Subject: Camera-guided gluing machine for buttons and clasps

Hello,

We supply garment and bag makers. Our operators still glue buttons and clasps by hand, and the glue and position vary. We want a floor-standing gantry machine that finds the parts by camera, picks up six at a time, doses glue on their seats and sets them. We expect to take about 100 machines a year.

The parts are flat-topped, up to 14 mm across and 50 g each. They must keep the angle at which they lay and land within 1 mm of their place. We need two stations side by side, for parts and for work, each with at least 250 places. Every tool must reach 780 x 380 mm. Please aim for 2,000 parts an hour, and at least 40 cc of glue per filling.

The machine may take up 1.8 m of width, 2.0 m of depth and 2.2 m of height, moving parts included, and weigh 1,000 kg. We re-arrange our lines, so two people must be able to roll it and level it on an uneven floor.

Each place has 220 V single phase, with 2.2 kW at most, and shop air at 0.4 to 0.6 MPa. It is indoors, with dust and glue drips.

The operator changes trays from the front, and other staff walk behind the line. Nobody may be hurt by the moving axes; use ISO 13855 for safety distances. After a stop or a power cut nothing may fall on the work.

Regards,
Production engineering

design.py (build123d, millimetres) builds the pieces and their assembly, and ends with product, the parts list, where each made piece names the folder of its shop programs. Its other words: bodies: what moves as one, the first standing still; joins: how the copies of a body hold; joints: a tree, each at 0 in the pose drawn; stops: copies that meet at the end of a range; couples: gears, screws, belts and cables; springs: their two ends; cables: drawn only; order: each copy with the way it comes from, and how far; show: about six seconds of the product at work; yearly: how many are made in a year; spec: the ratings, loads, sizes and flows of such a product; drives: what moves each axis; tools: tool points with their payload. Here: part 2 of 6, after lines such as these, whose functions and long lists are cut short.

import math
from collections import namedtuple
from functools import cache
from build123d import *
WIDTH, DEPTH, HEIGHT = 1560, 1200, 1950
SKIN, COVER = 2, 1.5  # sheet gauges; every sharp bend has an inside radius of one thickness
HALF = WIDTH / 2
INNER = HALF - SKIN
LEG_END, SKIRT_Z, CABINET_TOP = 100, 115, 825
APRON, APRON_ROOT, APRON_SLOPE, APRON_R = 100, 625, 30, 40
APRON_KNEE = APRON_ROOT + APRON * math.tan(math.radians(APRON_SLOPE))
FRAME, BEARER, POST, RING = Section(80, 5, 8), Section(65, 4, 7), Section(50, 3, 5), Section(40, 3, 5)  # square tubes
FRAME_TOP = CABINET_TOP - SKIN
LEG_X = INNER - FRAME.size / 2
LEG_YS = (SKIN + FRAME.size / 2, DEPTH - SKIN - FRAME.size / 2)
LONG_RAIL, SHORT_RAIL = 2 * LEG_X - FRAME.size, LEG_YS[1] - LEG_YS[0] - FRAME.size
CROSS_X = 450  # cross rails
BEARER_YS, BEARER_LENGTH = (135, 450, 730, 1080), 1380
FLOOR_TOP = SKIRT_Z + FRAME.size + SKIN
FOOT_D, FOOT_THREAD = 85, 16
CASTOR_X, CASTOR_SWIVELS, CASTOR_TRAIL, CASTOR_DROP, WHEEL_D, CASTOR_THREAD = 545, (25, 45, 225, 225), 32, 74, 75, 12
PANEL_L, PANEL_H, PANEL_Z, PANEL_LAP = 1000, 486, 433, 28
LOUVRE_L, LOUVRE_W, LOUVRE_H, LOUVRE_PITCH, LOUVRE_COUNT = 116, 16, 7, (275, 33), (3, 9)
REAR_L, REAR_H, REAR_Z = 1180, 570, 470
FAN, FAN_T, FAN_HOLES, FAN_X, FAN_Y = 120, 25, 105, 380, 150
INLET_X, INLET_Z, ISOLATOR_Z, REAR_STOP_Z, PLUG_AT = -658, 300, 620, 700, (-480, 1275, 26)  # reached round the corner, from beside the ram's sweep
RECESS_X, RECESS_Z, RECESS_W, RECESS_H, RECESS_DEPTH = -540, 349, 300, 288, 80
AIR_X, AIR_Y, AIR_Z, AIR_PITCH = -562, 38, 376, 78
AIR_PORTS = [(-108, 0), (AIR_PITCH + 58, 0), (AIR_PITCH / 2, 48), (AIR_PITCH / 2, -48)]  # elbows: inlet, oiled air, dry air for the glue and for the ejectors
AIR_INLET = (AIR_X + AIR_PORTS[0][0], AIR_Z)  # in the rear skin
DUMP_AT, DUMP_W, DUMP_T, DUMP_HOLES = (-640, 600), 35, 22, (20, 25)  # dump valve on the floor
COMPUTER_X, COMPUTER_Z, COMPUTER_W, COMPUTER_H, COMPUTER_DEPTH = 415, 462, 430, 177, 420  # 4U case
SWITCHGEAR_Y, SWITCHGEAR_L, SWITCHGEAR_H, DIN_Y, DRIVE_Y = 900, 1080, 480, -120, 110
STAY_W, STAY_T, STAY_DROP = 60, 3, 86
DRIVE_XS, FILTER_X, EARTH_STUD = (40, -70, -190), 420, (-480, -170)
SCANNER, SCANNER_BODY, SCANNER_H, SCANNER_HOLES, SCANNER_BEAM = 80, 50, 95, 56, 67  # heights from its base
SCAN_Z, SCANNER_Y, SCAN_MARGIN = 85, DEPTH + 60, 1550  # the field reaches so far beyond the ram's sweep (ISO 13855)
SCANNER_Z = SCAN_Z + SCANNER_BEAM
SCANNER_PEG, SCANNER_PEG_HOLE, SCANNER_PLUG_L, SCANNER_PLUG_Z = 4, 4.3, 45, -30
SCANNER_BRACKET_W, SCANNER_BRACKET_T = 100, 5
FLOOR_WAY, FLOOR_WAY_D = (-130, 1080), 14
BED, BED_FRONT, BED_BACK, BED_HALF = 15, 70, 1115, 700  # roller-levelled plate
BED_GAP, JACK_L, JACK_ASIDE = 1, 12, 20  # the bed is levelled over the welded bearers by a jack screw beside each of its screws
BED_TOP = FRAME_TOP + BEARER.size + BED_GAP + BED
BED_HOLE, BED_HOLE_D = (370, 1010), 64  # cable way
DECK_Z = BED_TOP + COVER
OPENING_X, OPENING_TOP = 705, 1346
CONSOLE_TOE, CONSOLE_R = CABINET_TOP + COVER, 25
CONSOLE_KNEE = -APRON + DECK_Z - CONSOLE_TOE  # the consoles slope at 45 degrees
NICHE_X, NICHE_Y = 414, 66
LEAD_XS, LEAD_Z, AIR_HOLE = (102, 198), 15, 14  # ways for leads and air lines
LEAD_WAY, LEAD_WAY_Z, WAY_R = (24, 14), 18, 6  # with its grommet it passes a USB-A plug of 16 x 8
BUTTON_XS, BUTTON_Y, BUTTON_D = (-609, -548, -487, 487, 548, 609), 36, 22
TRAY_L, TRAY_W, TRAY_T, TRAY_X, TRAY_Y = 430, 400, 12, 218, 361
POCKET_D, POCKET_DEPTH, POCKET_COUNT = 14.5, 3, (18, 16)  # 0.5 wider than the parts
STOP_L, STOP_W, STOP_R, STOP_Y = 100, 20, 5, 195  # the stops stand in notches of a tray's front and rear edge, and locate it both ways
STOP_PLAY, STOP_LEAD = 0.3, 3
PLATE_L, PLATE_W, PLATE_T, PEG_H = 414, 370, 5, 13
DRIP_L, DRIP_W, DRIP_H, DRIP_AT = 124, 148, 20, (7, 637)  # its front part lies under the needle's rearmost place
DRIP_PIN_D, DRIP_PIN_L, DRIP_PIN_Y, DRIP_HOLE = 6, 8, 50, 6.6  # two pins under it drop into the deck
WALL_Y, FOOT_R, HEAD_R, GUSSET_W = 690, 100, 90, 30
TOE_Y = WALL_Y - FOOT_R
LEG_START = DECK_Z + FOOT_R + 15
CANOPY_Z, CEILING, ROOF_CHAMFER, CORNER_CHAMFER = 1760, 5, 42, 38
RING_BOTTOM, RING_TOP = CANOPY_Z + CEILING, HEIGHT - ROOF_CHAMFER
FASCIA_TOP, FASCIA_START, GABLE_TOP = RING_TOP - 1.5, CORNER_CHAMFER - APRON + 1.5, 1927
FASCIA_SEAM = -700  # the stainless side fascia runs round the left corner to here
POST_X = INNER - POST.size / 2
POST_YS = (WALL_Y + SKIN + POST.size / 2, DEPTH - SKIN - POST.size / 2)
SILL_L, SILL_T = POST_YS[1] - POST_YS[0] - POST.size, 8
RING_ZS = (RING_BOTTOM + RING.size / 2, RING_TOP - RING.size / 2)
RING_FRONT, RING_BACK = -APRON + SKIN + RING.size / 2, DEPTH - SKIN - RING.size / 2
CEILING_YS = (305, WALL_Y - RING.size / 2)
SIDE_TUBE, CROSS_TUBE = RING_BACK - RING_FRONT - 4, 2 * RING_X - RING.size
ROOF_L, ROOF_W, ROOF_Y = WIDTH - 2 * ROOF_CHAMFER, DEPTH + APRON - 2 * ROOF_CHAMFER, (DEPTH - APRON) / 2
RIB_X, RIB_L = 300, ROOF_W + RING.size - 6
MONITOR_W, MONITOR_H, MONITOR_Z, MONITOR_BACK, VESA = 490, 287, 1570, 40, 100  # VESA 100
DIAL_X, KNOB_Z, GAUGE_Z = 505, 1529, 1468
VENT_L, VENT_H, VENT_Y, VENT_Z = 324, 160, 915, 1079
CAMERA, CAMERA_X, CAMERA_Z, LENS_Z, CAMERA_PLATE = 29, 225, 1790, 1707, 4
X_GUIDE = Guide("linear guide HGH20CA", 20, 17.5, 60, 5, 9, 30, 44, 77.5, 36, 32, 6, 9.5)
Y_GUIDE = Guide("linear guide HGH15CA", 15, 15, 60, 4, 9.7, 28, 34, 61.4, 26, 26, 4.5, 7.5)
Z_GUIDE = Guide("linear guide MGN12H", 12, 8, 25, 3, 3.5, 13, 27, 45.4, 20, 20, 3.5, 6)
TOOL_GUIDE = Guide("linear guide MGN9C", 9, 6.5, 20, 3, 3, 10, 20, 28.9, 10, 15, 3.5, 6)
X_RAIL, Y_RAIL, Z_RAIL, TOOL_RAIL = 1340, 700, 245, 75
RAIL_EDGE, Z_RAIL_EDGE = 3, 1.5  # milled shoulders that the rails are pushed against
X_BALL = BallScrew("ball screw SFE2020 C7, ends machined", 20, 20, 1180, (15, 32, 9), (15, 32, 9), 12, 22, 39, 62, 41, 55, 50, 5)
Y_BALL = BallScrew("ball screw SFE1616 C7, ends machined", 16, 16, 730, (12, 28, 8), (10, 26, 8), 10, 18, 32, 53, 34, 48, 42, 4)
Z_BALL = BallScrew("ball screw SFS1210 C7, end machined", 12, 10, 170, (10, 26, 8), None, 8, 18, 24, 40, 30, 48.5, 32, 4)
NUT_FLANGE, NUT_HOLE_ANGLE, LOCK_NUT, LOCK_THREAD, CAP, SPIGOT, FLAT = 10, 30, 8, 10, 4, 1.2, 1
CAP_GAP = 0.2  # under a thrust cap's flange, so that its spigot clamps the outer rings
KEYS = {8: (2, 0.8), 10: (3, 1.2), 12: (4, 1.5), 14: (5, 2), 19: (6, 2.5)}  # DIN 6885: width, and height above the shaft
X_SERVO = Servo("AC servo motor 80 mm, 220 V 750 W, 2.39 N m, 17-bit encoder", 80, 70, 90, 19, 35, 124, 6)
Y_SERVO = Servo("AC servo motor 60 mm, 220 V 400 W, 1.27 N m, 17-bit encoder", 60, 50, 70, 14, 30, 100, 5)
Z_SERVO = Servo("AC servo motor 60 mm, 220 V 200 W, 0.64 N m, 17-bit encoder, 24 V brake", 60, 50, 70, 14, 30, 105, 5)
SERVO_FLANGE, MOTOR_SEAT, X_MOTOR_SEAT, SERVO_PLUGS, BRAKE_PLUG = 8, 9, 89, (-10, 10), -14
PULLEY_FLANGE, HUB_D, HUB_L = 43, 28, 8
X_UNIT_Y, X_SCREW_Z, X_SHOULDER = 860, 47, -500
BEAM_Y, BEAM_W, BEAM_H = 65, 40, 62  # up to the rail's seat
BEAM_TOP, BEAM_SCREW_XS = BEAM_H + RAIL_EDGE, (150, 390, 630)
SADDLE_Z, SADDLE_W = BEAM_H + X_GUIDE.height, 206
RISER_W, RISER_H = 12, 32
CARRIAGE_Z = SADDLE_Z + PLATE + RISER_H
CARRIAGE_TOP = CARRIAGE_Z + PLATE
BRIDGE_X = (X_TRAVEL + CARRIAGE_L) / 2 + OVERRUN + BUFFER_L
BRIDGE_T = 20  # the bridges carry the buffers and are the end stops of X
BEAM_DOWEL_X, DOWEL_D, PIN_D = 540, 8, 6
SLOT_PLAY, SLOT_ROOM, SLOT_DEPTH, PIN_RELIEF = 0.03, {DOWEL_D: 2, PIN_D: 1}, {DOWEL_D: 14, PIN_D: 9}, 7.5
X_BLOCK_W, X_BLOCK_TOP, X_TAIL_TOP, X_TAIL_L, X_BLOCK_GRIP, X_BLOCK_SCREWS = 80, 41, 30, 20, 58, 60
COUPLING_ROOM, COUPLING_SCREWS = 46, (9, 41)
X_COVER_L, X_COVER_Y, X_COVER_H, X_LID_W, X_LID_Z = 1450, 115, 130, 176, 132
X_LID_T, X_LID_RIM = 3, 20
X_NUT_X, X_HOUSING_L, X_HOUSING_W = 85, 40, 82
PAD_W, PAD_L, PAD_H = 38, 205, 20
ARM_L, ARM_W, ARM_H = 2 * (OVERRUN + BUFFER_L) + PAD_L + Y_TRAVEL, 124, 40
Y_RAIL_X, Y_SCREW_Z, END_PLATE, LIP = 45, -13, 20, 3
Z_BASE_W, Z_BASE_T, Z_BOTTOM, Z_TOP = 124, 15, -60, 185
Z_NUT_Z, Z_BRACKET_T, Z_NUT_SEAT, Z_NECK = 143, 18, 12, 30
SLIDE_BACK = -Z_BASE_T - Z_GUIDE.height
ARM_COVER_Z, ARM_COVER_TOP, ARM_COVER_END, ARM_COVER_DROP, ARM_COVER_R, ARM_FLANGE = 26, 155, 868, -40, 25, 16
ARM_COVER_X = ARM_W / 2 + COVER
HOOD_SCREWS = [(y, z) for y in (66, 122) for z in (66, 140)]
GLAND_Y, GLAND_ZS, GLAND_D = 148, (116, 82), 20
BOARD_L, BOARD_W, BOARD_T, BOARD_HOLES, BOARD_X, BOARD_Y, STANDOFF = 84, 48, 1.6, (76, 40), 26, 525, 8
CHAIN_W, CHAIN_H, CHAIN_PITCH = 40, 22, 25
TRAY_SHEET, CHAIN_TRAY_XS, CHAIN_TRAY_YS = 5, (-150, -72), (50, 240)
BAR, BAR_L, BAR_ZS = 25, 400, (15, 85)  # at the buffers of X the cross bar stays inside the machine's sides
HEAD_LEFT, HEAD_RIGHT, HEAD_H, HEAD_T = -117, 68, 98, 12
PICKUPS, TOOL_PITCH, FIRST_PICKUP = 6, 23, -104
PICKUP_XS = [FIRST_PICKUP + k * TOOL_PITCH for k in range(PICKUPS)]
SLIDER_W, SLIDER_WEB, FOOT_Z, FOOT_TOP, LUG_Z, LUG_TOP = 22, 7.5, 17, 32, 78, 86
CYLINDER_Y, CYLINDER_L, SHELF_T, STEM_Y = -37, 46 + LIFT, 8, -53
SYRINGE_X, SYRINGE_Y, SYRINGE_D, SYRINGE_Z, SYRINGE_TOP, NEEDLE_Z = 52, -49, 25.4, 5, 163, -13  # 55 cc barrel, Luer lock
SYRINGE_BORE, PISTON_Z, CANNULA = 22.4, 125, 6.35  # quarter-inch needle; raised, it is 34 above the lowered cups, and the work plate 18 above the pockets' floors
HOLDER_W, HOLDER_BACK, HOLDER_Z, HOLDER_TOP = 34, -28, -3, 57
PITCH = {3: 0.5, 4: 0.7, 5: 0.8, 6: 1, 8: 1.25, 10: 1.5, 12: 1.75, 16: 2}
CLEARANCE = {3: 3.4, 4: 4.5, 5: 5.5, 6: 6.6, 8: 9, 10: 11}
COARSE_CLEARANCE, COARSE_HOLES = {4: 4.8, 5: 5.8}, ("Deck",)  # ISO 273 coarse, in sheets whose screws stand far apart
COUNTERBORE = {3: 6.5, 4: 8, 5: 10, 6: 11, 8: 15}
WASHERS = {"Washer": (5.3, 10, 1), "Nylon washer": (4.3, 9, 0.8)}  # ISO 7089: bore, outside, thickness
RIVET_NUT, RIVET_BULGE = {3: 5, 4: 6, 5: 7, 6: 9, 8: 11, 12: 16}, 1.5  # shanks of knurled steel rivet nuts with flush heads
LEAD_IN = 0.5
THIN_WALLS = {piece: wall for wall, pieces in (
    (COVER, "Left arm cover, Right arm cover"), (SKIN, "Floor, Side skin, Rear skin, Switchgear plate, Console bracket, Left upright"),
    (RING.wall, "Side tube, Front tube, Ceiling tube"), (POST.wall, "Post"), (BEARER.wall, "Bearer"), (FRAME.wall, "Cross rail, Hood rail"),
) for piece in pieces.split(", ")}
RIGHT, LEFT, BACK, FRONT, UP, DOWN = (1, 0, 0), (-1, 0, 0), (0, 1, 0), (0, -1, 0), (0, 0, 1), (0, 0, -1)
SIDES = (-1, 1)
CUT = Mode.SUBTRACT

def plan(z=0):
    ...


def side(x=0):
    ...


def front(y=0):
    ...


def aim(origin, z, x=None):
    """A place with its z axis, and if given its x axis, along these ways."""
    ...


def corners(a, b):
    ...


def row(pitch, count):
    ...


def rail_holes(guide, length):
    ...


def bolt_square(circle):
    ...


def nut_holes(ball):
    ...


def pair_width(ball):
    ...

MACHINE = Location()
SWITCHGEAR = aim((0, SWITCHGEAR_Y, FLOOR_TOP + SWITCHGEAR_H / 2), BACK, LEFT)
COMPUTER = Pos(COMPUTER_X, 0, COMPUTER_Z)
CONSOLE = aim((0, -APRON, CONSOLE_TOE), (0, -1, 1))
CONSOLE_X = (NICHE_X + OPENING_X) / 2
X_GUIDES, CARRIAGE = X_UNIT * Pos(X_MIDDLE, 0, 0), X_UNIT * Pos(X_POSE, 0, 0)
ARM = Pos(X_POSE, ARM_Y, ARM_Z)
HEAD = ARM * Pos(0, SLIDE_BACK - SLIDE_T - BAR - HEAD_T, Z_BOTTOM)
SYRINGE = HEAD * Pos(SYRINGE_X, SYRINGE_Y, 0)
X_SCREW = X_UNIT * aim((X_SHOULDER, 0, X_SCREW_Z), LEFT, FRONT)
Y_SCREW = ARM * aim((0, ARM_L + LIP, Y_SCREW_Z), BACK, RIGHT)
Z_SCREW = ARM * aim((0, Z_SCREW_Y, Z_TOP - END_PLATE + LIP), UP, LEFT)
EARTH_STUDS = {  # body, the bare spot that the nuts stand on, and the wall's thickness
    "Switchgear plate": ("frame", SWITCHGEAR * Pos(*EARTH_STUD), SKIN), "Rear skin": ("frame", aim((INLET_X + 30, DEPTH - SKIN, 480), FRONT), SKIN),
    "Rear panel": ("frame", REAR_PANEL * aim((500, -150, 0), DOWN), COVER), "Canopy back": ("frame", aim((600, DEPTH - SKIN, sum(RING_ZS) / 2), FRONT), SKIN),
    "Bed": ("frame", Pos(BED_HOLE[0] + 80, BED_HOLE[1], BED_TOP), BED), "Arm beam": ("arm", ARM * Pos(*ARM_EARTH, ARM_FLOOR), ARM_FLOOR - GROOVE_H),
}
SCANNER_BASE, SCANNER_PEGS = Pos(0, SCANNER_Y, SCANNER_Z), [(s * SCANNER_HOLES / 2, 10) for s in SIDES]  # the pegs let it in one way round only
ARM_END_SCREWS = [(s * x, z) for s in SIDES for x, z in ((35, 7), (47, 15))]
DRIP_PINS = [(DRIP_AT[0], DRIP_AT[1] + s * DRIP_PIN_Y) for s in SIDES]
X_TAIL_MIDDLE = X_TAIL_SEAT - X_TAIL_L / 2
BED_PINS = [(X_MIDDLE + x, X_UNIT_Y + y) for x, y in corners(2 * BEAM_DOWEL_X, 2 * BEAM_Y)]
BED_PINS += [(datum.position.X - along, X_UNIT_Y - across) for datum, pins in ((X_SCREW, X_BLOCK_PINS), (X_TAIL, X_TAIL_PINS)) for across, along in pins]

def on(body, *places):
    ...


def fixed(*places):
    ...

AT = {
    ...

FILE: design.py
    "Syringe piston": on("syringe", SYRINGE * Pos(0, 0, PISTON_Z)),
    "Syringe adapter": on("syringe", SYRINGE * Pos(0, 0, SYRINGE_TOP)),
    "Needle": on("syringe", SYRINGE * Pos(0, 0, NEEDLE_Z)),
}
for axis, carrier, datum, ball in (("X", "frame", X_SCREW, X_BALL), ("Y", "arm", Y_SCREW, Y_BALL), ("Z", "arm", Z_SCREW, Z_BALL)):
    AT[f"{axis} outer ring"] = on(carrier, datum, datum * Pos(0, 0, ball.bearing[2]))
    AT[f"{axis} inner ring"] = on(f"{axis} screw", datum, datum * Pos(0, 0, ball.bearing[2]))
    AT[f"{axis} key"] = on(f"{axis} screw", datum)
    AT[f"{axis} lock nut"] = on(f"{axis} screw", datum * Pos(0, 0, pair_width(ball)))

# On the 35 mm DIN rail (EN 60715): place, width, height and depth
MODULES = {"Breaker": (420, 36, 80, 70), "Contactor": (340, 45, 80, 85), "Safety relay": (260, 45, 100, 110), "Power supply": (170, 63, 125, 115),
           "Light dimmer": (70, 45, 90, 60), "Brake relay": (22, 16, 76, 62), "PLC": (-90, 182, 90, 83), "Terminal strip": (-320, 186, 50, 48)}
AT.update({name: fixed(SWITCHGEAR * Pos(sizes[0], DIN_Y)) for name, sizes in MODULES.items()})

# ---------------------------------------------------------------- screwed joints

Screws = namedtuple("Screws", "kind d length places through into grip sunk washer nut")
CAP_SCREW, BUTTON_SCREW, SUNK_SCREW, SET_SCREW = "ISO4762", "ISO7380", "ISO10642", "ISO4026"


def heads(body, datum, way, points):
    """Screws whose heads bear at these points and look this way."""
    return on(body, *[datum * aim(point, way) for point in points])


def heads_on(piece, way, points):
    """The same pattern on every copy of a piece."""
    return [head for body, place in AT[piece] for head in heads(body, place, way, points)]


def at_z(points, z):
    return [(x, y, z) for x, y in points]


def on_both_sides(body, datum, x, points):
    return [head for s in SIDES for head in heads(body, datum, (s, 0, 0), [(s * x, y, z) for y, z in points])]


def joint(kind, d, length, places, through, into, grip, sunk=0, washer=None, nut=False):
    """The screws pass through some pieces, grip thick under their heads, into the threads of others or into self-locking nuts."""
    return Screws(kind, d, length, places, through.split(", "), into.split(", "), grip, sunk, washer, nut)


def rail_joint(rail, guide, length, screw, into):
    return joint(CAP_SCREW, guide.screw, screw, heads_on(rail, UP, [(x, 0, guide.seat) for x in rail_holes(guide, length)]), "", into, guide.seat)


def block_joint(block, guide, screw, through, grip, sunk):
    return joint(CAP_SCREW, guide.screw, screw, heads_on(block, UP, at_z(corners(guide.along, guide.across), guide.height + grip)), through, block, grip, sunk)


def nut_joint(nut, ball, screw, into):
    return joint(CAP_SCREW, ball.screw, screw, heads_on(nut, UP, at_z(nut_holes(ball), NUT_FLANGE)), nut, into, NUT_FLANGE)


def motor_joint(motor, servo, screw, into):
    return joint(CAP_SCREW, servo.screw, screw, heads_on(motor, DOWN, at_z(bolt_square(servo.circle), -SERVO_FLANGE)), motor, into, SERVO_FLANGE)


def sliding_motor_joint(motor, servo):
    head = END_PLATE - LIP - MOTOR_SEAT + WASHERS["Washer"][2]
    return joint(CAP_SCREW, servo.screw, 25, heads_on(motor, UP, at_z(bolt_square(servo.circle), head)), motor, "", head + SERVO_FLANGE, washer="Washer", nut=True)


def cap_joint(cap, ball, into, copy=0):
    return joint(BUTTON_SCREW, 4, 12, heads(*AT[cap][copy], UP, at_z(bolt_square(ball.bearing[1] + 10), SPIGOT + CAP)), cap, into, CAP if copy else CAP + CAP_GAP)


def chain_joint(chain, way, sheet, t, screw=10):
    return joint(BUTTON_SCREW, 3, screw, heads_on(chain, way, [(12, s * (CHAIN_W / 2 - 3), way[2] * (CHAIN_H / 2 + t)) for s in SIDES]), sheet, chain, t)


DECK_SCREW_YS = (20, 300, 570)
CEILING_SCREWS = [(x, y) for x in row(440, 4) for y in (RING_FRONT, *CEILING_YS)]
CROSS_RAIL_SCREWS = [(s * CROSS_X, SWITCHGEAR_Y - y) for s in SIDES for y in (35, 65)]
BED_SCREWS = [(x, y) for x in row(420, 4) for y in BEARER_YS]
SCREWS = {
    "side panels": joint(BUTTON_SCREW, 5, 10, heads_on("Side panel", UP, at_z(corners(PANEL_L - 32, PANEL_H - 40), COVER)), "Side panel", "Side skin", COVER),
    "rear panel": joint(BUTTON_SCREW, 5, 10, heads_on("Rear panel", UP, [(s * (REAR_L / 2 - 14), y, COVER) for s in SIDES for y in row(240, 3)]), "Rear panel", "Rear skin", COVER),
    "fans": joint(BUTTON_SCREW, 4, 35, heads_on("Fan", UP, at_z(corners(FAN_HOLES, FAN_HOLES), COVER)), "Rear panel, Fan", "", COVER + FAN_T, nut=True),
    "isolator": joint(BUTTON_SCREW, 4, 10, heads_on("Isolator", UP, at_z(corners(48, 48), 0)), "Rear skin", "Isolator", SKIN),
    "air set": joint(BUTTON_SCREW, 5, 10, heads_on("Air set", BACK, [(AIR_PITCH / 2, RECESS_DEPTH + SKIN - AIR_Y, z) for z in row(36, 2)]), "Air recess", "Air set", SKIN),
    "dump valve": joint(CAP_SCREW, 4, 30, heads_on("Dump valve", UP, at_z(corners(*DUMP_HOLES)[::3], DUMP_T)), "Dump valve", "Floor", DUMP_T),
    "computer": joint(BUTTON_SCREW, 4, 8, heads("frame", COMPUTER, RIGHT, [(COMPUTER_W / 2 + SKIN, 250 + y, -40) for y in row(120, 3)]), "Computer bracket", "Computer", SKIN),
    "switchgear plate": joint(CAP_SCREW, 6, 20, heads("frame", MACHINE, UP, at_z(CROSS_RAIL_SCREWS, FLOOR_TOP + SKIN)), "Switchgear plate, Floor", "Cross rail", 2 * SKIN),
    "stay heads": joint(CAP_SCREW, 6, 20, heads("frame", MACHINE, DOWN, at_z(CROSS_RAIL_SCREWS, FRAME_TOP - FRAME.size - STAY_T)), "Switchgear stay", "Cross rail", STAY_T),
    "stay feet": joint(BUTTON_SCREW, 5, 12, heads_on("Switchgear stay", BACK, [(0, STAY_T, -STAY_DROP)]), "", "Switchgear plate", STAY_T),
    "DIN rail": joint(BUTTON_SCREW, 4, 10, heads_on("DIN rail", UP, [(x, 0, 1) for x in row(300, 4)]), "DIN rail", "Switchgear plate", 1),
    "drives": joint(CAP_SCREW, 5, 14, heads("frame", SWITCHGEAR, UP, [(x, DRIVE_Y + y, 4) for x in DRIVE_XS for y in row(174, 2)]), "X drive, Y drive, Z drive", "Switchgear plate", 4),
    **{f"{piece} earth": joint(SUNK_SCREW if body == "arm" else BUTTON_SCREW, 5, 16 if t <= SKIN else 15 + 5 * math.ceil(t / 5), heads(body, stud, DOWN, [(0, 0, -t)]), piece, "", t)
       for piece, (body, stud, t) in EARTH_STUDS.items()},
    "filter": joint(BUTTON_SCREW, 4, 10, heads_on("Mains filter", UP, [(x, 0, 2) for x in row(72, 2)]), "Mains filter", "Switchgear plate", 2),
    "bed jacks": joint(SET_SCREW, 10, JACK_L, heads_on("Bed", UP, [(x + JACK_ASIDE, y, JACK_L - BED_GAP) for x, y in BED_SCREWS]), "", "Bed", JACK_L - BED_GAP - BED),
    "bed": joint(SUNK_SCREW, 8, 30, heads_on("Bed", UP, at_z(BED_SCREWS, BED)), "Bed", "Bearer", BED + BED_GAP),
    "deck": joint(BUTTON_SCREW, 4, 8, heads("frame", MACHINE, UP, [(s * (OPENING_X - 14), y, DECK_Z) for s in SIDES for y in DECK_SCREW_YS]), "Deck", "Bed", COVER),
    "consoles": joint(BUTTON_SCREW, 4, 10, heads("frame", CONSOLE, UP, [(s * CONSOLE_X + x, y, 0) for s in SIDES for x, y in ((-125, 76), (0, 20), (125, 76))]), "Deck", "Console bracket", COVER),
    "edge caps": joint(BUTTON_SCREW, 4, 8, heads_on("Edge cap", UP, [((HALF - COVER - OPENING_X) / 2, y, 0) for y in DECK_SCREW_YS]), "Edge cap", "Bed", COVER),
    "pegs": joint(SUNK_SCREW, 4, 12, heads_on("Plate peg", UP, [(0, 0, PLATE_T)]), "Work plate", "Plate peg", PLATE_T),
    "tray stops": joint(CAP_SCREW, 5, 16, heads_on("Tray stop", UP, [(x, 0, 6) for x in row(64, 2)]), "Tray stop, Deck", "Bed", 6 + COVER, 6),
    **{title: joint(CAP_SCREW, 8, 25, heads("frame", MACHINE, UP, [(s * LEG_X, sum(POST_YS) / 2 + y, FRAME_TOP + SILL_T) for y in row(150, 3)]), "Sill", "Hood rail", SILL_T)
       for s, title in zip(SIDES, ("left sill", "right sill"))},
    "side fascia": joint(BUTTON_SCREW, 4, 12, heads("frame", MACHINE, LEFT, [(-HALF, 315 + y, z) for y in row(355, 3) for z in RING_ZS]), "Side fascia", "Side tube", SKIN),
    "fascia corner": joint(BUTTON_SCREW, 4, 12, heads("frame", MACHINE, FRONT, [(FASCIA_SEAM - 13, -APRON, z) for z in RING_ZS]), "Side fascia", "Front tube", SKIN),
    "ceiling": joint(BUTTON_SCREW, 4, 16, heads("frame", MACHINE, DOWN, at_z(CEILING_SCREWS, CANOPY_Z - WASHERS["Nylon washer"][2])), "", "Front tube, Ceiling tube",
                     CEILING + WASHERS["Nylon washer"][2], washer="Nylon washer"),
    "rear cover": joint(BUTTON_SCREW, 5, 12, heads("frame", MACHINE, BACK, [(s * POST_X, DEPTH - SKIN + COVER, 1295 + z) for s in SIDES for z in row(280, 4)]), "Rear cover", "Post", COVER),
    "vent": joint(BUTTON_SCREW, 4, 10, heads_on("Vent cover", UP, at_z(corners(VENT_L - 20, VENT_H - 20), COVER)), "Vent cover", "Left upright", COVER),
    "monitor": joint(BUTTON_SCREW, 4, 8, heads_on("Monitor", BACK, [(x, MONITOR_BACK + SKIN, z) for x, z in corners(VESA, VESA)]), "Monitor bracket", "Monitor", SKIN),
    "camera": joint(CAP_SCREW, 3, 8, heads_on("Camera", FRONT, [(x, -CAMERA / 2 - CAMERA_PLATE, 30 + z) for x, z in corners(20, 12)]), "Camera plate", "Camera", CAMERA_PLATE),
    "lights": joint(BUTTON_SCREW, 4, 12, heads_on("Light bar", FRONT, [(x, -2, 0) for x in row(1020, 2)]), "Light bar", "Ceiling tube", 2),
    "X beams": joint(CAP_SCREW, 8, 60, heads_on("X beam", UP, [(s * x, 0, 48 - BEAM_TOP / 2) for s in SIDES for x in BEAM_SCREW_XS]), "X beam", "Bed", 48, BEAM_H - 48),
    **{piece: joint(CAP_SCREW, 6, 70, heads_on(piece, BACK, [(x, X_BLOCK_GRIP - X_SCREW_Z, z) for x in row(X_BLOCK_SCREWS, 2) for z in zs]), piece, "Bed", X_BLOCK_GRIP, X_SCREW_Z + top - X_BLOCK_GRIP)
       for piece, top, zs in (("X bearing block", X_BLOCK_TOP, (8, 62)), ("X tail block", X_TAIL_TOP, [X_TAIL_MIDDLE]))},
    "X rails": rail_joint("X rail", X_GUIDE, X_RAIL, 20, "X beam"),
    "X blocks": block_joint("X block", X_GUIDE, 14, "Saddle", 9, 6),
    "X nut": nut_joint("X nut", X_BALL, 20, "X nut housing"),
    "X nut housing": joint(CAP_SCREW, 6, 20, heads("carriage", CARRIAGE, UP, [(X_NUT_X - X_HOUSING_L / 2 + x, y, SADDLE_Z + 8) for x, y in corners(22, 50)]), "Saddle", "X nut housing", 8, 7),
    "X cap": cap_joint("X bearing cap", X_BALL, "X bearing block"),
    "X tail cap": cap_joint("X bearing cap", X_BALL, "X tail block", 1),
    "X motor": motor_joint("X motor", X_SERVO, 20, "X bearing block"),
    "coupling": joint(SET_SCREW, 5, 8, heads_on("Coupling", BACK, [(0, d / 2 + 8, z) for d, z in zip((X_BALL.journal - 2 * FLAT, X_SERVO.shaft), COUPLING_SCREWS)]), "", "Coupling", -10),
    "X bridges": joint(CAP_SCREW, 8, 50, heads_on("X bridge", BACK, [(s * BEAM_Y, 30, BRIDGE_T / 2) for s in SIDES]), "X bridge", "X beam", 30 + RAIL_EDGE, 35),
    "X side covers": joint(BUTTON_SCREW, 4, 8, heads_on("X side cover", UP, [(x, 19, COVER) for x in row(340, 5)]), "X side cover", "Bed", COVER),
    "X top cover": joint(BUTTON_SCREW, 4, 10, heads("frame", X_GUIDES, UP, at_z(corners(2 * BRIDGE_X + BRIDGE_T, 70), X_LID_Z)), "X top cover", "X bridge", X_LID_T),
    "risers": joint(CAP_SCREW, 5, 50, heads_on("Riser", UP, [(x, 0, RISER_H + 9) for x in (-108, -78, 78, 108)]), "Carriage plate, Riser", "Saddle", RISER_H + 9, 6),
    "Y blocks": block_joint("Y block", Y_GUIDE, 35, "Carriage plate, Block pad", PAD_H + 11, 4),
    "Y nut housing": joint(CAP_SCREW, 5, 16, heads("carriage", CARRIAGE, DOWN, at_z(corners(36, 20), CARRIAGE_Z + 7)), "Carriage plate", "Y nut housing", 8, 7),
    "chain tray": joint(BUTTON_SCREW, 4, 16, heads("carriage", CARRIAGE, UP, [(x, y, CARRIAGE_TOP + TRAY_SHEET) for x in (-113, -81) for y in (60, 85)]), "Chain tray", "Carriage plate", TRAY_SHEET),
    "X chain anchor": joint(CAP_SCREW, 3, 30, heads_on("X chain fixed run", UP, [(12, s * (CHAIN_W / 2 - 3), CHAIN_H / 2) for s in SIDES]), "X chain fixed run", "Bed", CHAIN_H),
    "X chain end": chain_joint("X chain loop", DOWN, "Chain tray", TRAY_SHEET, 12),
    "Y chain anchor": chain_joint("Y chain fixed run", DOWN, "Chain trough", SKIN),
    "Y chain end": chain_joint("Y chain loop", UP, "Chain box", COVER),
    "Y rails": rail_joint("Y rail", Y_GUIDE, Y_RAIL, 20, "Arm beam"),
    "end plate": joint(CAP_SCREW, 5, 25, heads("arm", ARM, BACK, [(x, ARM_L + 14, z) for x, z in ARM_END_SCREWS]), "Arm end plate", "Arm beam", 14, 6),
    "Y nut": nut_joint("Y nut", Y_BALL, 20, "Y nut housing"),
    "Y cap": cap_joint("Y bearing cap", Y_BALL, "Arm end plate"),
    "Y tail cap": cap_joint("Z bearing cap", Z_BALL, "Z base", 1),
    "Y motor": sliding_motor_joint("Y motor", Y_SERVO),
    "Y pulley": joint(SET_SCREW, 4, 6, heads_on("Y pulley", BACK, [(0, Y_BALL.journal / 2 - FLAT + 6, 9)]), "", "Y pulley", -10),
    "Z pulley": joint(SET_SCREW, 4, 6, heads_on("Z pulley", BACK, [(0, Z_BALL.journal / 2 - FLAT + 6, 9)]), "", "Z pulley", -10),
    "motor pulleys": joint(SET_SCREW, 4, 6, heads_on("Motor pulley", RIGHT, [(Y_SERVO.shaft / 2 + 6, 0, -HUB_L / 2)]), "", "Motor pulley", -10),
    "Z base": joint(CAP_SCREW, 5, 20, heads("arm", ARM, FRONT, [(x, -9, z) for x, z in ARM_END_SCREWS]), "Z base", "Arm beam", 9, 6),
    "Z top plate": joint(CAP_SCREW, 5, 20, heads("arm", ARM, FRONT, [(x, -9, Z_TOP - END_PLATE / 2) for x in row(52, 2)]), "Z base", "Z top plate", 9, 6),
    "Z blocks": block_joint("Z block", Z_GUIDE, 14, "Z base", 11, 4),
    "Z rails": rail_joint("Z rail", Z_GUIDE, Z_RAIL, 12, "Z slide"),
    "Z nut": nut_joint("Z nut", Z_BALL, 20, "Z nut bracket"),
    "Z nut bracket": joint(CAP_SCREW, 5, 16, heads("head", ARM, FRONT, [(x, SLIDE_BACK - 4, Z_NUT_Z - Z_BRACKET_T / 2) for x in row(15, 2)]), "Z slide", "Z nut bracket", 4 + Z_RAIL_EDGE, 6),
    "Z cap": cap_joint("Z bearing cap", Z_BALL, "Z top plate"),
    "Z motor": sliding_motor_joint("Z motor", Z_SERVO),
    "ejectors": joint(CAP_SCREW, 4, 12, heads_on("Ejector bank", UP, [(x, 0, 5) for x in row(72, 2)]), "Ejector bank", "Arm beam", 5),
    "manifold": joint(CAP_SCREW, 4, 12, heads_on("Valve manifold", UP, at_z(corners(72, 150), 5)), "Valve manifold", "Arm beam", 5),
    "boards": joint(CAP_SCREW, 3, 6, heads_on("Standoff", UP, [(0, 0, STANDOFF + BOARD_T)]), "", "Standoff", BOARD_T),
    "arm covers": joint(BUTTON_SCREW, 4, 8, on_both_sides("arm", ARM, ARM_COVER_X, [(430 + y, 33) for y in row(140, 5)]), "Left arm cover, Right arm cover", "Arm beam", COVER),
    "arm lid": joint(BUTTON_SCREW, 3, 8, heads("arm", ARM, UP, [(s * (ARM_COVER_X - 10), 490 + y, ARM_COVER_TOP + COVER) for s in SIDES for y in row(310, 3)]), "Arm lid", "Left arm cover, Right arm cover", COVER),
    "Z hood": joint(BUTTON_SCREW, 3, 8, on_both_sides("arm", ARM, ARM_COVER_X + COVER, HOOD_SCREWS), "Z hood cheek", "Left arm cover, Right arm cover", COVER),
    "throttle": joint(BUTTON_SCREW, 3, 8, heads_on("Throttle", LEFT, [(-COVER, 0, z) for z in row(20, 2)]), "Z hood cheek", "Throttle", COVER),
    "head": joint(CAP_SCREW, 5, 40, heads("head", HEAD, BACK, [(x, HEAD_T + BAR + 4, z) for x in row(2 * TOOL_PITCH, 2) for z in BAR_ZS]), "Z slide, Cross bar, Head spacer", "Head plate", BAR + 4, 6 + Z_RAIL_EDGE),

    "shelf": joint(CAP_SCREW, 4, 16, heads("head", HEAD, UP, [(x + TOOL_PITCH / 2, HEAD_T / 2, HEAD_H + SHELF_T) for x in PICKUP_XS[::2]]), "Cylinder shelf", "Head plate", SHELF_T),
    "pickup rails": rail_joint("Pickup rail", TOOL_GUIDE, TOOL_RAIL, 8, "Head plate"),
    "sliders": block_joint("Pickup block", TOOL_GUIDE, 10, "Pickup slider", SLIDER_WEB, 0),
    "syringe cylinder": joint(CAP_SCREW, 4, 18, heads_on("Syringe cylinder", BACK, [(0, HEAD_T, z) for z in (38, 60)]), "Head plate", "Syringe cylinder", HEAD_T),
    "syringe holder": joint(CAP_SCREW, 3, 8, heads_on("Syringe table", FRONT, [(0, HOLDER_BACK - 4, z) for z in (20, 42)]), "Syringe holder", "Syringe table", 4, 36),
    "syringe": joint(CAP_SCREW, 3, 8, heads_on("Syringe", RIGHT, [(SYRINGE_D / 2 + 8, 0, z) for z in (SYRINGE_Z + 10, HOLDER_TOP - 8)]), "", "Syringe holder", 0),
    "scanner": joint(BUTTON_SCREW, 4, 12, heads_on("Safety scanner", UP, at_z(corners(SCANNER_HOLES, SCANNER_HOLES), SCANNER_BRACKET_T)), "Scanner bracket", "Safety scanner", SCANNER_BRACKET_T),
}

# ---------------------------------------------------------------- sketches and features


def outline(*points):
    """A closed sketch through corners (u, v), or (u, v, radius) where they are rounded."""
    spots, path = [Vector(p[:2]) for p in points], []
    for k, (spot, point) in enumerate(zip(spots, points)):
        if len(point) == 2:
            path.append((spot,))
            continue
        a, b = (spots[k - 1] - spot).normalized(), (spots[(k + 1) % len(spots)] - spot).normalized()
        half, r = math.acos(a.dot(b)) / 2, point[2]
        path.append((spot + a * (r / math.tan(half)), spot + (a + b).normalized() * (r / math.sin(half) - r), spot + b * (r / math.tan(half))))
    with BuildSketch() as sketch:
        with BuildLine():
            for before, corner in zip(path[-1:] + path, path):
                if (corner[0] - before[-1]).length > 1e-6:
                    Line(before[-1], corner[0])
                if len(corner) == 3:
                    ThreePointArc(*corner)
        make_face()
    return sketch.sketch


def symmetric(*points):
    """An outline from its right half."""
    return outline(*points, *[(-p[0], *p[1:]) for p in reversed(points)])


def oblong(us, vs, r=0):
    return outline(*[(u, v, r) if r else (u, v) for u, v in ((us[0], vs[0]), (us[1], vs[0]), (us[1], vs[1]), (us[0], vs[1]))])


def span(size, middle=0):
    return middle - size / 2, middle + size / 2


def folded(t, *points):
    """The section of a bent sheet that lies to the left of a line of corners (u, v), or (u, v, inside radius)."""
    spots = [Vector(p[:2]) for p in points]
    lefts = [(b - a).normalized().rotate(Axis.Z, 90) for a, b in zip(spots, spots[1:])]
    near, far = [], []
    for point, spot, a, b in zip(points, spots, lefts[:1] + lefts, lefts + lefts[-1:]):
        other, turn, r = spot + (a + b) * (t / (1 + a.dot(b))), a.cross(b).Z, point[2] if len(point) == 3 else t
        near.append((spot.X, spot.Y, r + t * (turn > 0)) if a is not b else (spot.X, spot.Y))
        far.append((other.X, other.Y, r + t * (turn < 0)) if a is not b else (other.X, other.Y))
    return outline(*near, *reversed(far))


def slot(width, travel):
    with BuildSketch() as sketch:
        SlotCenterToCenter(travel, width, rotation=90)
    return sketch.sketch


def hexagon(flats):
    with BuildSketch() as sketch:
        RegularPolygon(flats / 2, 6, major_radius=False)
    return sketch.sketch


def block(xs, ys, zs, r=0, mode=Mode.ADD):
    extrude(plan(zs[0]) * oblong(xs, ys, r), zs[1] - zs[0], mode=mode)


def boss(plane, d, length, *points, mode=Mode.ADD):
    """Cylinders from a plane; a negative length goes behind it."""
    with Locations(*[plane.location * Pos(u, v, length / 2) for u, v in points or [(0, 0)]]):
        Cylinder(d / 2, abs(length), mode=mode)


def bore(plane, d, length, *points):
    boss(plane, d, length, *points, mode=CUT)


def turned(*profile, at=MACHINE, mode=Mode.ADD):
    """Revolves a profile of (diameter, z), or (diameter, z, radius), about the z axis of a place."""
    revolve(at * (Plane.XZ * outline(*[(p[0] / 2, *p[1:]) for p in profile])), Axis(at), mode=mode)


def seat(place, d, depth):
    """A bore with its lead-in, from the face at the place down."""
    turned((0, 0), (d + 2 * LEAD_IN, 0), (d, -LEAD_IN), (d, -depth), (0, -depth), at=place, mode=CUT)


def dowel_seats(face, d, first, second, through=0):
    """A reamed hole and a slot for two dowels, from a face down. Where they are driven through a plate so thick, the slot is relieved from behind."""
    hole, middle = (face.from_local_coords(point) for point in (first, second))
    mouth = aim(middle, tuple(face.z_dir), tuple((middle - hole).cross(face.z_dir)))
    seat(face.location * Pos(*first), d, through or SLOT_DEPTH[d])
    extrude(mouth * slot(d + SLOT_PLAY, SLOT_ROOM[d]), -SLOT_DEPTH[d], mode=CUT)
    extrude(mouth * slot(d + SLOT_PLAY + 2 * LEAD_IN, SLOT_ROOM[d]), -LEAD_IN, taper=45, mode=CUT)
    if through:
        bore(face.offset(-through), PIN_RELIEF, through - SLOT_DEPTH[d], second)


def flange(edge, length, angle, t, shape):
    """Folds a flange down from an edge (x along it, y outward, z out of the sheet's upper face); its shape starts where the bend ends."""
    revolve(edge * (Plane.XZ * oblong(span(length), (-t, 0))), Axis(edge * aim((0, 0, -2 * t), LEFT)), angle)
    extrude(edge * Pos(0, 0, -2 * t) * Rot(-angle, 0, 0) * Pos(0, 0, t) * shape, t)


def pan(length, width, t, heights):
    """A sheet under z = 0 with walls folded down on its -y, +x, +y and -x edges."""
    sizes = (length, width)
    trim = [2 * t if h else 0 for h in heights]
    block((trim[3] - length / 2, length / 2 - trim[1]), (trim[0] - width / 2, width / 2 - trim[2]), (-t, 0))
    for k, h in enumerate(heights):
        if h:
            before, after = trim[k - 1], trim[(k + 1) % 4]
            edge = sizes[k % 2] - before - after
            place = Rot(0, 0, 180 + 90 * k) * Pos((after - before) / 2, sizes[1 - k % 2] / 2 - 2 * t)
            flange(place, edge, 90, t, oblong((-edge / 2 - 0.4 * after, edge / 2 + 0.4 * before), (0, h - 2 * t)))


def tube(section, length):
    """Square tube along x, about its middle."""
    size, wall, r = section
    extrude(side() * oblong(span(size), span(size), r), length / 2, both=True)
    extrude(side() * oblong(span(size - 2 * wall), span(size - 2 * wall), r - wall), length / 2, both=True, mode=CUT)


def seen_from(piece, screws):
    """A joint's screws in the coordinates of the piece, each from the copy nearest to it."""
    found = {}
    for _, head in screws.places:
        local = min((place for _, place in AT[piece]), key=lambda place: (place.position - head.position).length).inverse() * head
        found[tuple(round(v + 0.001, 1) for v in local.position)] = local
    return list(found.values())


def thread_end(piece, screws):
    if screws.grip <= 0:
        return screws.length + 0.8
    return screws.length + (math.ceil(3 * PITCH[screws.d]) if piece in MADE else 1 if screws.d > 3 else 0.5)


def screw_holes(piece, drilled_on=0):
    """The hole series of all screwed joints in a piece: clearance holes, counterbores, countersinks and tapped holes, whose core may be drilled on through."""
    drills = []
    for s in SCREWS.values():
        steps = []
        if piece in s.through and s.kind == SUNK_SCREW:
            steps = [(2.24 * s.d, 0), (CLEARANCE[s.d], (CLEARANCE[s.d] - 2.24 * s.d) / 2), (CLEARANCE[s.d], -s.grip)]
        elif piece in s.through:
            hole = (COARSE_CLEARANCE if piece in COARSE_HOLES else CLEARANCE)[s.d]
            steps = [(COUNTERBORE[s.d], s.sunk), (COUNTERBORE[s.d], 0)] * bool(s.sunk) + [(hole, 0), (hole, -s.grip)]
        elif piece in s.into and piece in THIN_WALLS:
            steps = [(RIVET_NUT[s.d] + 2 * LEAD_IN, -s.grip), (RIVET_NUT[s.d], -s.grip - LEAD_IN), (RIVET_NUT[s.d], -s.grip - THIN_WALLS[piece])]
        elif piece in s.into:
            end, core = thread_end(piece, s), s.d - PITCH[s.d]
            steps = [(s.d, -s.grip), (s.d, -end)] + [(core, -end), (core, -end - (drilled_on or 3 * PITCH[s.d]))] * (s.grip > 0 and piece in MADE)
        if steps:
            with BuildPart(mode=Mode.PRIVATE) as drill:
                turned((0, steps[0][1]), *steps, (0, steps[-1][1]))
            drills += [place * drill.part for place in seen_from(piece, s)]
    if drills:
        add(drills, mode=CUT)


def keyway(plane, d, length, mode=CUT):
    """A parallel key (DIN 6885) on the -x side of a shaft, or its way in a hub."""
    w, out = KEYS[d]
    play = 0.02 * (mode == CUT)
    extrude(plane * oblong((-d / 2 - out - 10 * play, 0), span(w + play)), length, mode=mode)


def plain_tube(piece, section, length):
    with BuildPart() as part:
        tube(section, length)
        screw_holes(piece)
    return part.part


# ---------------------------------------------------------------- cabinet


def make_leg():
    return plain_tube("Leg", FRAME, FRAME_TOP - SKIRT_Z)


def make_long_rail():
    return plain_tube("Long rail", FRAME, LONG_RAIL)


def make_short_rail():
    return plain_tube("Short rail", FRAME, SHORT_RAIL)


def make_cross_rail():
    return plain_tube("Cross rail", FRAME, SHORT_RAIL)


def make_hood_rail():
    return plain_tube("Hood rail", FRAME, SHORT_RAIL)


def make_bearer():
    return plain_tube("Bearer", BEARER, BEARER_LENGTH)


def make_castor_rail():
    with BuildPart() as part:
        tube(FRAME, LONG_RAIL)
        for s in SIDES:
            seat(aim((s * CASTOR_X, 0, -FRAME.size / 2), DOWN), RIVET_NUT[CASTOR_THREAD], FRAME.wall)
    return part.part


def make_foot_plate():
    with BuildPart() as part:
        with BuildSketch():
            RectangleRounded(FRAME.size, FRAME.size, FRAME.r)
            Circle(FOOT_THREAD / 2, mode=CUT)
        extrude(amount=SKIRT_Z - LEG_END)
    return part.part


def make_floor():
    with BuildPart() as part:
        with BuildSketch():
            Rectangle(LONG_RAIL - 20, SHORT_RAIL + 60)
        extrude(amount=SKIN)
        bore(plan(), FLOOR_WAY_D, SKIN, (FLOOR_WAY[0], FLOOR_WAY[1] - DEPTH / 2))
        screw_holes("Floor")
    return part.part


def make_front_skin():
    with BuildPart() as part:
        extrude(side() * folded(SKIN, (NICHE_Y, CABINET_TOP), (-APRON, CABINET_TOP), (-APRON, APRON_KNEE, APRON_R - SKIN), (0, APRON_ROOT), (0, LEG_END)), INNER, both=True)
        with BuildSketch(front(SKIN)):
            with Locations((0, LEG_END)):
                Rectangle(LONG_RAIL, 2 * (SKIRT_Z - LEG_END))
            with Locations((RECESS_X, RECESS_Z)):
                Rectangle(RECESS_W, RECESS_H)
            with Locations((COMPUTER_X, COMPUTER_Z)):
                Rectangle(COMPUTER_W + 2, COMPUTER_H + 2)
        extrude(amount=SKIN, mode=CUT)
    return part.part


def make_side_skin():
    first, last = span(SHORT_RAIL, DEPTH / 2)
    with BuildPart() as part:
        extrude(side() * outline((0, LEG_END), (first, LEG_END), (first, SKIRT_Z), (last, SKIRT_Z), (last, LEG_END), (DEPTH, LEG_END), (DEPTH, CABINET_TOP),
                                 (-APRON, CABINET_TOP, 2 * SKIN), (-APRON, APRON_KNEE, APRON_R), (0, APRON_ROOT, SKIN)), SKIN)
        extrude(side() * oblong(span(PANEL_L - 2 * PANEL_LAP, DEPTH / 2), span(PANEL_H - 2 * PANEL_LAP, PANEL_Z), 10), SKIN, mode=CUT)
        screw_holes("Side skin")
    return part.part


def make_rear_skin():
    with BuildPart() as part:
        extrude(front() * symmetric((LONG_RAIL / 2, SKIRT_Z), (LONG_RAIL / 2, LEG_END), (INNER, LEG_END), (INNER, CABINET_TOP)), SKIN)
        extrude(front() * oblong(span(REAR_L - 2 * PANEL_LAP), span(REAR_H - 2 * PANEL_LAP, REAR_Z), 10), SKIN, mode=CUT)
        bore(front(), GLAND_D + 0.5, SKIN, (INLET_X, INLET_Z), AIR_INLET)
        bore(front(), 42, SKIN, (INLET_X, ISOLATOR_Z))
        bore(front(), BUTTON_D + 0.3, SKIN, (INLET_X, REAR_STOP_Z))
        screw_holes("Rear skin")
    return part.part


def make_air_recess():
    with BuildPart() as part:
        pan(RECESS_W + 2 * SKIN, RECESS_H + 2 * SKIN, SKIN, [RECESS_DEPTH] * 4)
        bore(plan(), AIR_HOLE, -SKIN, *[(RECESS_X - AIR_X - x, AIR_Z - RECESS_Z + z) for x, z in AIR_PORTS])
        screw_holes("Air recess")
    return part.part


def make_computer_bracket():
    ledge = COMPUTER_Z - COMPUTER_H / 2 - FLOOR_TOP - SKIN  # the case slides in on it
    with BuildPart() as part:
        extrude(front() * folded(SKIN, (-SKIN, ledge + 62), (-SKIN, ledge), (30, ledge), (30, 0), (70, 0)), 150, both=True)
        screw_holes("Computer bracket")
    return part.part


def make_console_bracket():
    toe = COVER * math.sqrt(2) - COVER
    with BuildPart() as part:
        extrude(side() * folded(SKIN, (toe + 62, 62), (toe, 0), (90, 0)), 137, both=True)
        screw_holes("Console bracket")
    return part.part


def louvre(drop):
    """The hood of one louvre, or, lowered by the sheet's thickness, the room under it."""
    with BuildPart() as part:
        extrude(front() * symmetric((LOUVRE_L / 2, -drop), (LOUVRE_L / 2 - LOUVRE_H, LOUVRE_H - drop)), LOUVRE_W / 2, both=True)
        extrude(side() * outline((-LOUVRE_W / 2, -drop), (LOUVRE_W / 2, -drop), (-LOUVRE_W / 2, LOUVRE_H - drop)), LOUVRE_L / 2, both=True, mode=Mode.INTERSECT)
    return part.part


def make_side_panel():
    hood, room = louvre(0), louvre(COVER)
    with BuildPart() as part:
        with BuildSketch():
            Rectangle(PANEL_L, PANEL_H)
        extrude(amount=COVER)
        with Locations((0, 0, COVER)), GridLocations(*LOUVRE_PITCH, *LOUVRE_COUNT):
            add(hood)
            add(room, mode=CUT)
        screw_holes("Side panel")
    return part.part


def make_rear_panel():
    with BuildPart() as part:
        with BuildSketch():
            RectangleRounded(REAR_L, REAR_H, 3)
            for y in row(10, 11):
                with Locations((-FAN_X, FAN_Y + y), (FAN_X, FAN_Y + y)):
                    SlotOverall(round(2 * math.sqrt((FAN / 2 - 3) ** 2 - y ** 2)), 6, mode=CUT)
        extrude(amount=COVER)
        screw_holes("Rear panel")
    return part.part


def make_switchgear_plate():
    with BuildPart() as part:
        pan(SWITCHGEAR_L, SWITCHGEAR_H, SKIN, (80, 40, 20, 40))
        screw_holes("Switchgear plate")
    return part.part


def make_switchgear_stay():
    with BuildPart() as part:
        extrude(side() * folded(STAY_T, (STAY_T, -STAY_DROP - 14), (STAY_T, 0), (-80, 0)), STAY_W / 2, both=True)
        extrude(front(STAY_T) * (Pos(0, -STAY_DROP) * slot(CLEARANCE[5], 4)), STAY_T, mode=CUT)
        screw_holes("Switchgear stay")
    return part.part


def make_scanner_bracket():
    t, rail = SCANNER_BRACKET_T, SKIRT_Z - SCANNER_Z
    toe, web = LEG_YS[1] - FRAME.size / 4 - SCANNER_Y, DEPTH + 2 * t + 1 - SCANNER_Y  # its foot is welded under the rear rail
    with BuildPart() as part:
        extrude(side() * folded(t, (toe, rail - t), (web, rail - t), (web, 0), (SCANNER / 2 + t, 0)), SCANNER_BRACKET_W / 2, both=True)
        fillet(part.edges().filter_by(Axis.Z).group_by(Axis.Y)[-1], 10)
        bore(plan(), SCANNER_PEG_HOLE, t, *SCANNER_PEGS)
        screw_holes("Scanner bracket")
    return part.part


# ---------------------------------------------------------------- bed and deck


def make_bed():
    edge, ear = INNER - 5, BUTTON_XS[-1] + 50
    with BuildPart() as part:
        extrude(symmetric((ear, BED_FRONT, 10), (ear, 0, 5), (edge, 0, 5), (edge, TOE_Y - 5, 5), (BED_HALF, TOE_Y - 5, 5), (BED_HALF, BED_BACK, 5)), BED)
        bore(plan(), BED_HOLE_D, BED, BED_HOLE)
        bore(plan(BED), DOWEL_D, -11, *BED_PINS)
        bore(plan(BED), DRIP_HOLE + 1, -DRIP_PIN_L, *DRIP_PINS)
        screw_holes("Bed", BED)
    return part.part


def deck_section(back):
    return side() * folded(COVER, (back, 0), (CONSOLE_KNEE, 0, CONSOLE_R - COVER), (-APRON, CONSOLE_TOE - DECK_Z))


def make_deck():
    with BuildPart() as part:
        extrude(deck_section(X_UNIT_Y - X_COVER_Y - 1), OPENING_X - 1, both=True)
        block(span(2 * (NICHE_X - COVER)), (-APRON - 1, NICHE_Y - COVER), (-APRON, 1), mode=CUT)
        bore(plan(), BUTTON_D + 0.3, -COVER, *[(x, BUTTON_Y) for x in BUTTON_XS])
        bore(plan(), DRIP_HOLE, -COVER, *DRIP_PINS)
        screw_holes("Deck")
    return part.part


def make_keyboard_shelf():
    bend, height = 2 * COVER, BED_TOP - CABINET_TOP - 2 * COVER
    depth = NICHE_Y + APRON - bend - 5
    with BuildPart() as part:
        block(span(2 * (NICHE_X - bend)), (-bend - depth, -bend), (0, COVER))
        flange(aim((0, -bend, 0), DOWN, LEFT), 2 * (NICHE_X - bend), 90, COVER, oblong(span(2 * (NICHE_X - COVER - 0.3)), (0, height)))
        for s in SIDES:
            cheek = [(-depth / 2 - 1.2, 0), (depth / 2, 0), (depth / 2 - height, height, CONSOLE_R), (-depth / 2 - 1.2, height)]
            flange(aim((s * (NICHE_X - bend), -bend - depth / 2, 0), DOWN, (0, s, 0)), depth, 90, COVER, outline(*[(-s * p[0], *p[1:]) for p in cheek]))
        for x in LEAD_XS:
            extrude(front() * oblong(*map(span, LEAD_WAY, (x, LEAD_WAY_Z)), WAY_R), COVER, mode=CUT)
    return part.part


def make_edge_cap():
    with BuildPart() as part:
        extrude(deck_section(TOE_Y - 0.5), HALF - COVER - OPENING_X)
        screw_holes("Edge cap")
    return part.part


def make_edge_cheek():
    low = CABINET_TOP - DECK_Z
    with BuildPart() as part:
        extrude(side() * outline((-APRON, low), (TOE_Y - 0.5, low), (TOE_Y - 0.5, 0), (CONSOLE_KNEE, 0, CONSOLE_R), (-APRON, low + COVER)), COVER)
    return part.part


def make_tray():
    with BuildPart() as part:
        with BuildSketch():
            RectangleRounded(TRAY_L, TRAY_W, 3)
            with GridLocations(0, 2 * STOP_Y + STOP_W, 1, 2):
                RectangleRounded(STOP_L + 2 * STOP_PLAY, 2 * (STOP_W + STOP_PLAY), STOP_R, mode=CUT)
        extrude(amount=TRAY_T)
        with Locations(plan(TRAY_T)), GridLocations(TOOL_PITCH, TOOL_PITCH, *POCKET_COUNT):
            Hole(POCKET_D / 2, POCKET_DEPTH)
    return part.part


def make_tray_stop():
    with BuildPart() as part:
        block(span(STOP_L), span(STOP_W), (0, TRAY_T), STOP_R)
        chamfer(part.edges().group_by(Axis.Z)[-1], STOP_LEAD)
        block(span(30), span(STOP_W), (TRAY_T - 5, TRAY_T), mode=CUT)  # finger notch
        screw_holes("Tray stop")
    return part.part


def make_work_plate():
    with BuildPart() as part:
        block(span(PLATE_L), span(PLATE_W), (0, PLATE_T), 3)
        screw_holes("Work plate")
    return part.part


def make_plate_peg():
    d = POCKET_D - 1
    with BuildPart() as part:
        turned((0, -PEG_H), (d - 1, -PEG_H), (d, 0.5 - PEG_H), (d, 0), (0, 0))
        screw_holes("Plate peg", PEG_H)
    return part.part


def make_drip_tray():
    with BuildPart() as part:
        pan(DRIP_L, DRIP_W, COVER, [DRIP_H] * 4)  # the corners are welded shut after bending, and drawn open
    return part.part


# ---------------------------------------------------------------- uprights and canopy


def make_post():
    return plain_tube("Post", POST, RING_BOTTOM - FRAME_TOP)


def make_side_tube():
    return plain_tube("Side tube", RING, SIDE_TUBE)


def make_front_tube():
    return plain_tube("Front tube", RING, CROSS_TUBE)


def make_ceiling_tube():
    return plain_tube("Ceiling tube", RING, CROSS_TUBE)


def make_cross_tube():
    return plain_tube("Cross tube", RING, CROSS_TUBE)


def make_strut():
    return plain_tube("Strut", RING, RING_TOP - RING_BOTTOM)


def make_roof_rib():
    with BuildPart() as part:
        tube(RING, RIB_L + RING.size)
        extrude(front() * symmetric(((RIB_L + RING.size) / 2 + 1, -RING.size / 2 - 1), ((RIB_L - RING.size) / 2 - 1, RING.size / 2 + 1)), RING.size, both=True, mode=Mode.INTERSECT)
    return part.part


def make_sill():
    with BuildPart() as part:
        Box(SILL_L, POST.size, SILL_T)
        screw_holes("Sill")
    return part.part


def upright_outline(*nose):
    return side() * outline((TOE_Y, CABINET_TOP), (DEPTH, CABINET_TOP), (DEPTH, FASCIA_TOP), *nose, (WALL_Y, CANOPY_Z, HEAD_R), (WALL_Y, DECK_Z, FOOT_R), (TOE_Y, DECK_Z))


def make_right_upright():
    with BuildPart() as part:
        extrude(upright_outline((FASCIA_START, FASCIA_TOP), (FASCIA_START, CANOPY_Z)), SKIN)
    return part.part


def make_left_upright():
    tongue = RING_BOTTOM - 1
    with BuildPart() as part:
        extrude(upright_outline((WALL_Y, FASCIA_TOP), (WALL_Y, tongue), (TOE_Y, tongue), (TOE_Y, CANOPY_Z)), SKIN)
        extrude(side() * oblong(span(VENT_L - 28, VENT_Y), span(VENT_H - 28, VENT_Z), 5), SKIN, mode=CUT)  # the X top cover is drawn out here
        screw_holes("Left upright")
    return part.part


def make_monitor_wall():
    root, tab, leg = OPENING_TOP + 2 * SKIN, CROSS_TUBE / 2 - 10, OPENING_X + SKIN
    with BuildPart() as part:
        extrude(front(SKIN) * symmetric((OPENING_X, root), (OPENING_X, root + SKIN), (leg, root + SKIN), (leg, LEG_START), (INNER, LEG_START),
                                        (INNER, RING_BOTTOM), (tab, RING_BOTTOM), (tab, RING_ZS[0] + 5)), SKIN)
        flange(aim((0, 0, root), FRONT, LEFT), 2 * OPENING_X, 90, SKIN, oblong(span(2 * OPENING_X), (0, 26)))
        with BuildSketch(front(SKIN)):
            with Locations((0, MONITOR_Z)):
                Rectangle(MONITOR_W - 8, MONITOR_H - 8)
            with Locations((DIAL_X, KNOB_Z)):
                Circle(14.25)
            with Locations((DIAL_X, GAUGE_Z)):
                Rectangle(30.4, 30.4)
        extrude(amount=SKIN, mode=CUT)
    return part.part


def make_foot_strip():
    with BuildPart() as part:
        extrude(side() * folded(SKIN, (0, LEG_START - DECK_Z), (0, 0, FOOT_R), (-FOOT_R, 0)), INNER - OPENING_X - SKIN)
    return part.part


def make_inner_cheek():
    low, top, back = CABINET_TOP - DECK_Z, OPENING_TOP + 3 * SKIN - DECK_Z, SKIN + POST.size
    with BuildPart() as part:
        extrude(side() * outline((-FOOT_R, low), (back, low), (back, top), (0, top), (0, 0, FOOT_R), (-FOOT_R, 0)), SKIN)
    return part.part


def gusset_curve():
    """The curve under the canopy, which ends where the back of its strip meets the wall."""
    angle = math.asin(HEAD_R / (HEAD_R + SKIN))
    return (-FOOT_R, 0), (HEAD_R * (math.tan(angle / 2) - 1), 0, HEAD_R), (HEAD_R * (math.sin(angle) - 1), HEAD_R * (math.cos(angle) - 1))


def make_gusset_strip():
    with BuildPart() as part:
        extrude(side() * folded(SKIN, *gusset_curve()), GUSSET_W - 2 * SKIN)
    return part.part


def make_gusset_cheek():
    curve = gusset_curve()
    with BuildPart() as part:
        extrude(side() * outline(*curve, (0, curve[-1][1]), (0, CEILING), (-FOOT_R, CEILING)), SKIN)
    return part.part


def make_canopy_back():
    with BuildPart() as part:
        extrude(front() * oblong(span(2 * INNER), (0, FASCIA_TOP - RING_BOTTOM)), SKIN)
        screw_holes("Canopy back")
    return part.part


def make_roof():
    setback = 2 * SKIN * math.tan(math.pi / 8)
    slope, gable = ROOF_CHAMFER * math.sqrt(2) - setback, 30
    sizes = (ROOF_L - 2 * setback, ROOF_W - 2 * setback)
    hip = [(0, 0), (slope / math.sqrt(2), slope)]
    clipped = [(0, 0), (gable / math.sqrt(2), gable), ((2 * gable - slope) / math.sqrt(2), slope)]  # behind the fascia's corners
    with BuildPart() as part:
        block(span(sizes[0]), span(sizes[1]), (-SKIN, 0))
        for k, (start, end) in enumerate(((hip, hip), (hip, clipped), (clipped, clipped), (clipped, hip))):
            half = sizes[k % 2] / 2
            shape = outline(*[(half + u, v) for u, v in start], *[(-half - u, v) for u, v in reversed(end)])
            flange(Rot(0, 0, 90 * k) * Pos(0, sizes[1 - k % 2] / 2), 2 * half, 45, SKIN, shape)
    return part.part
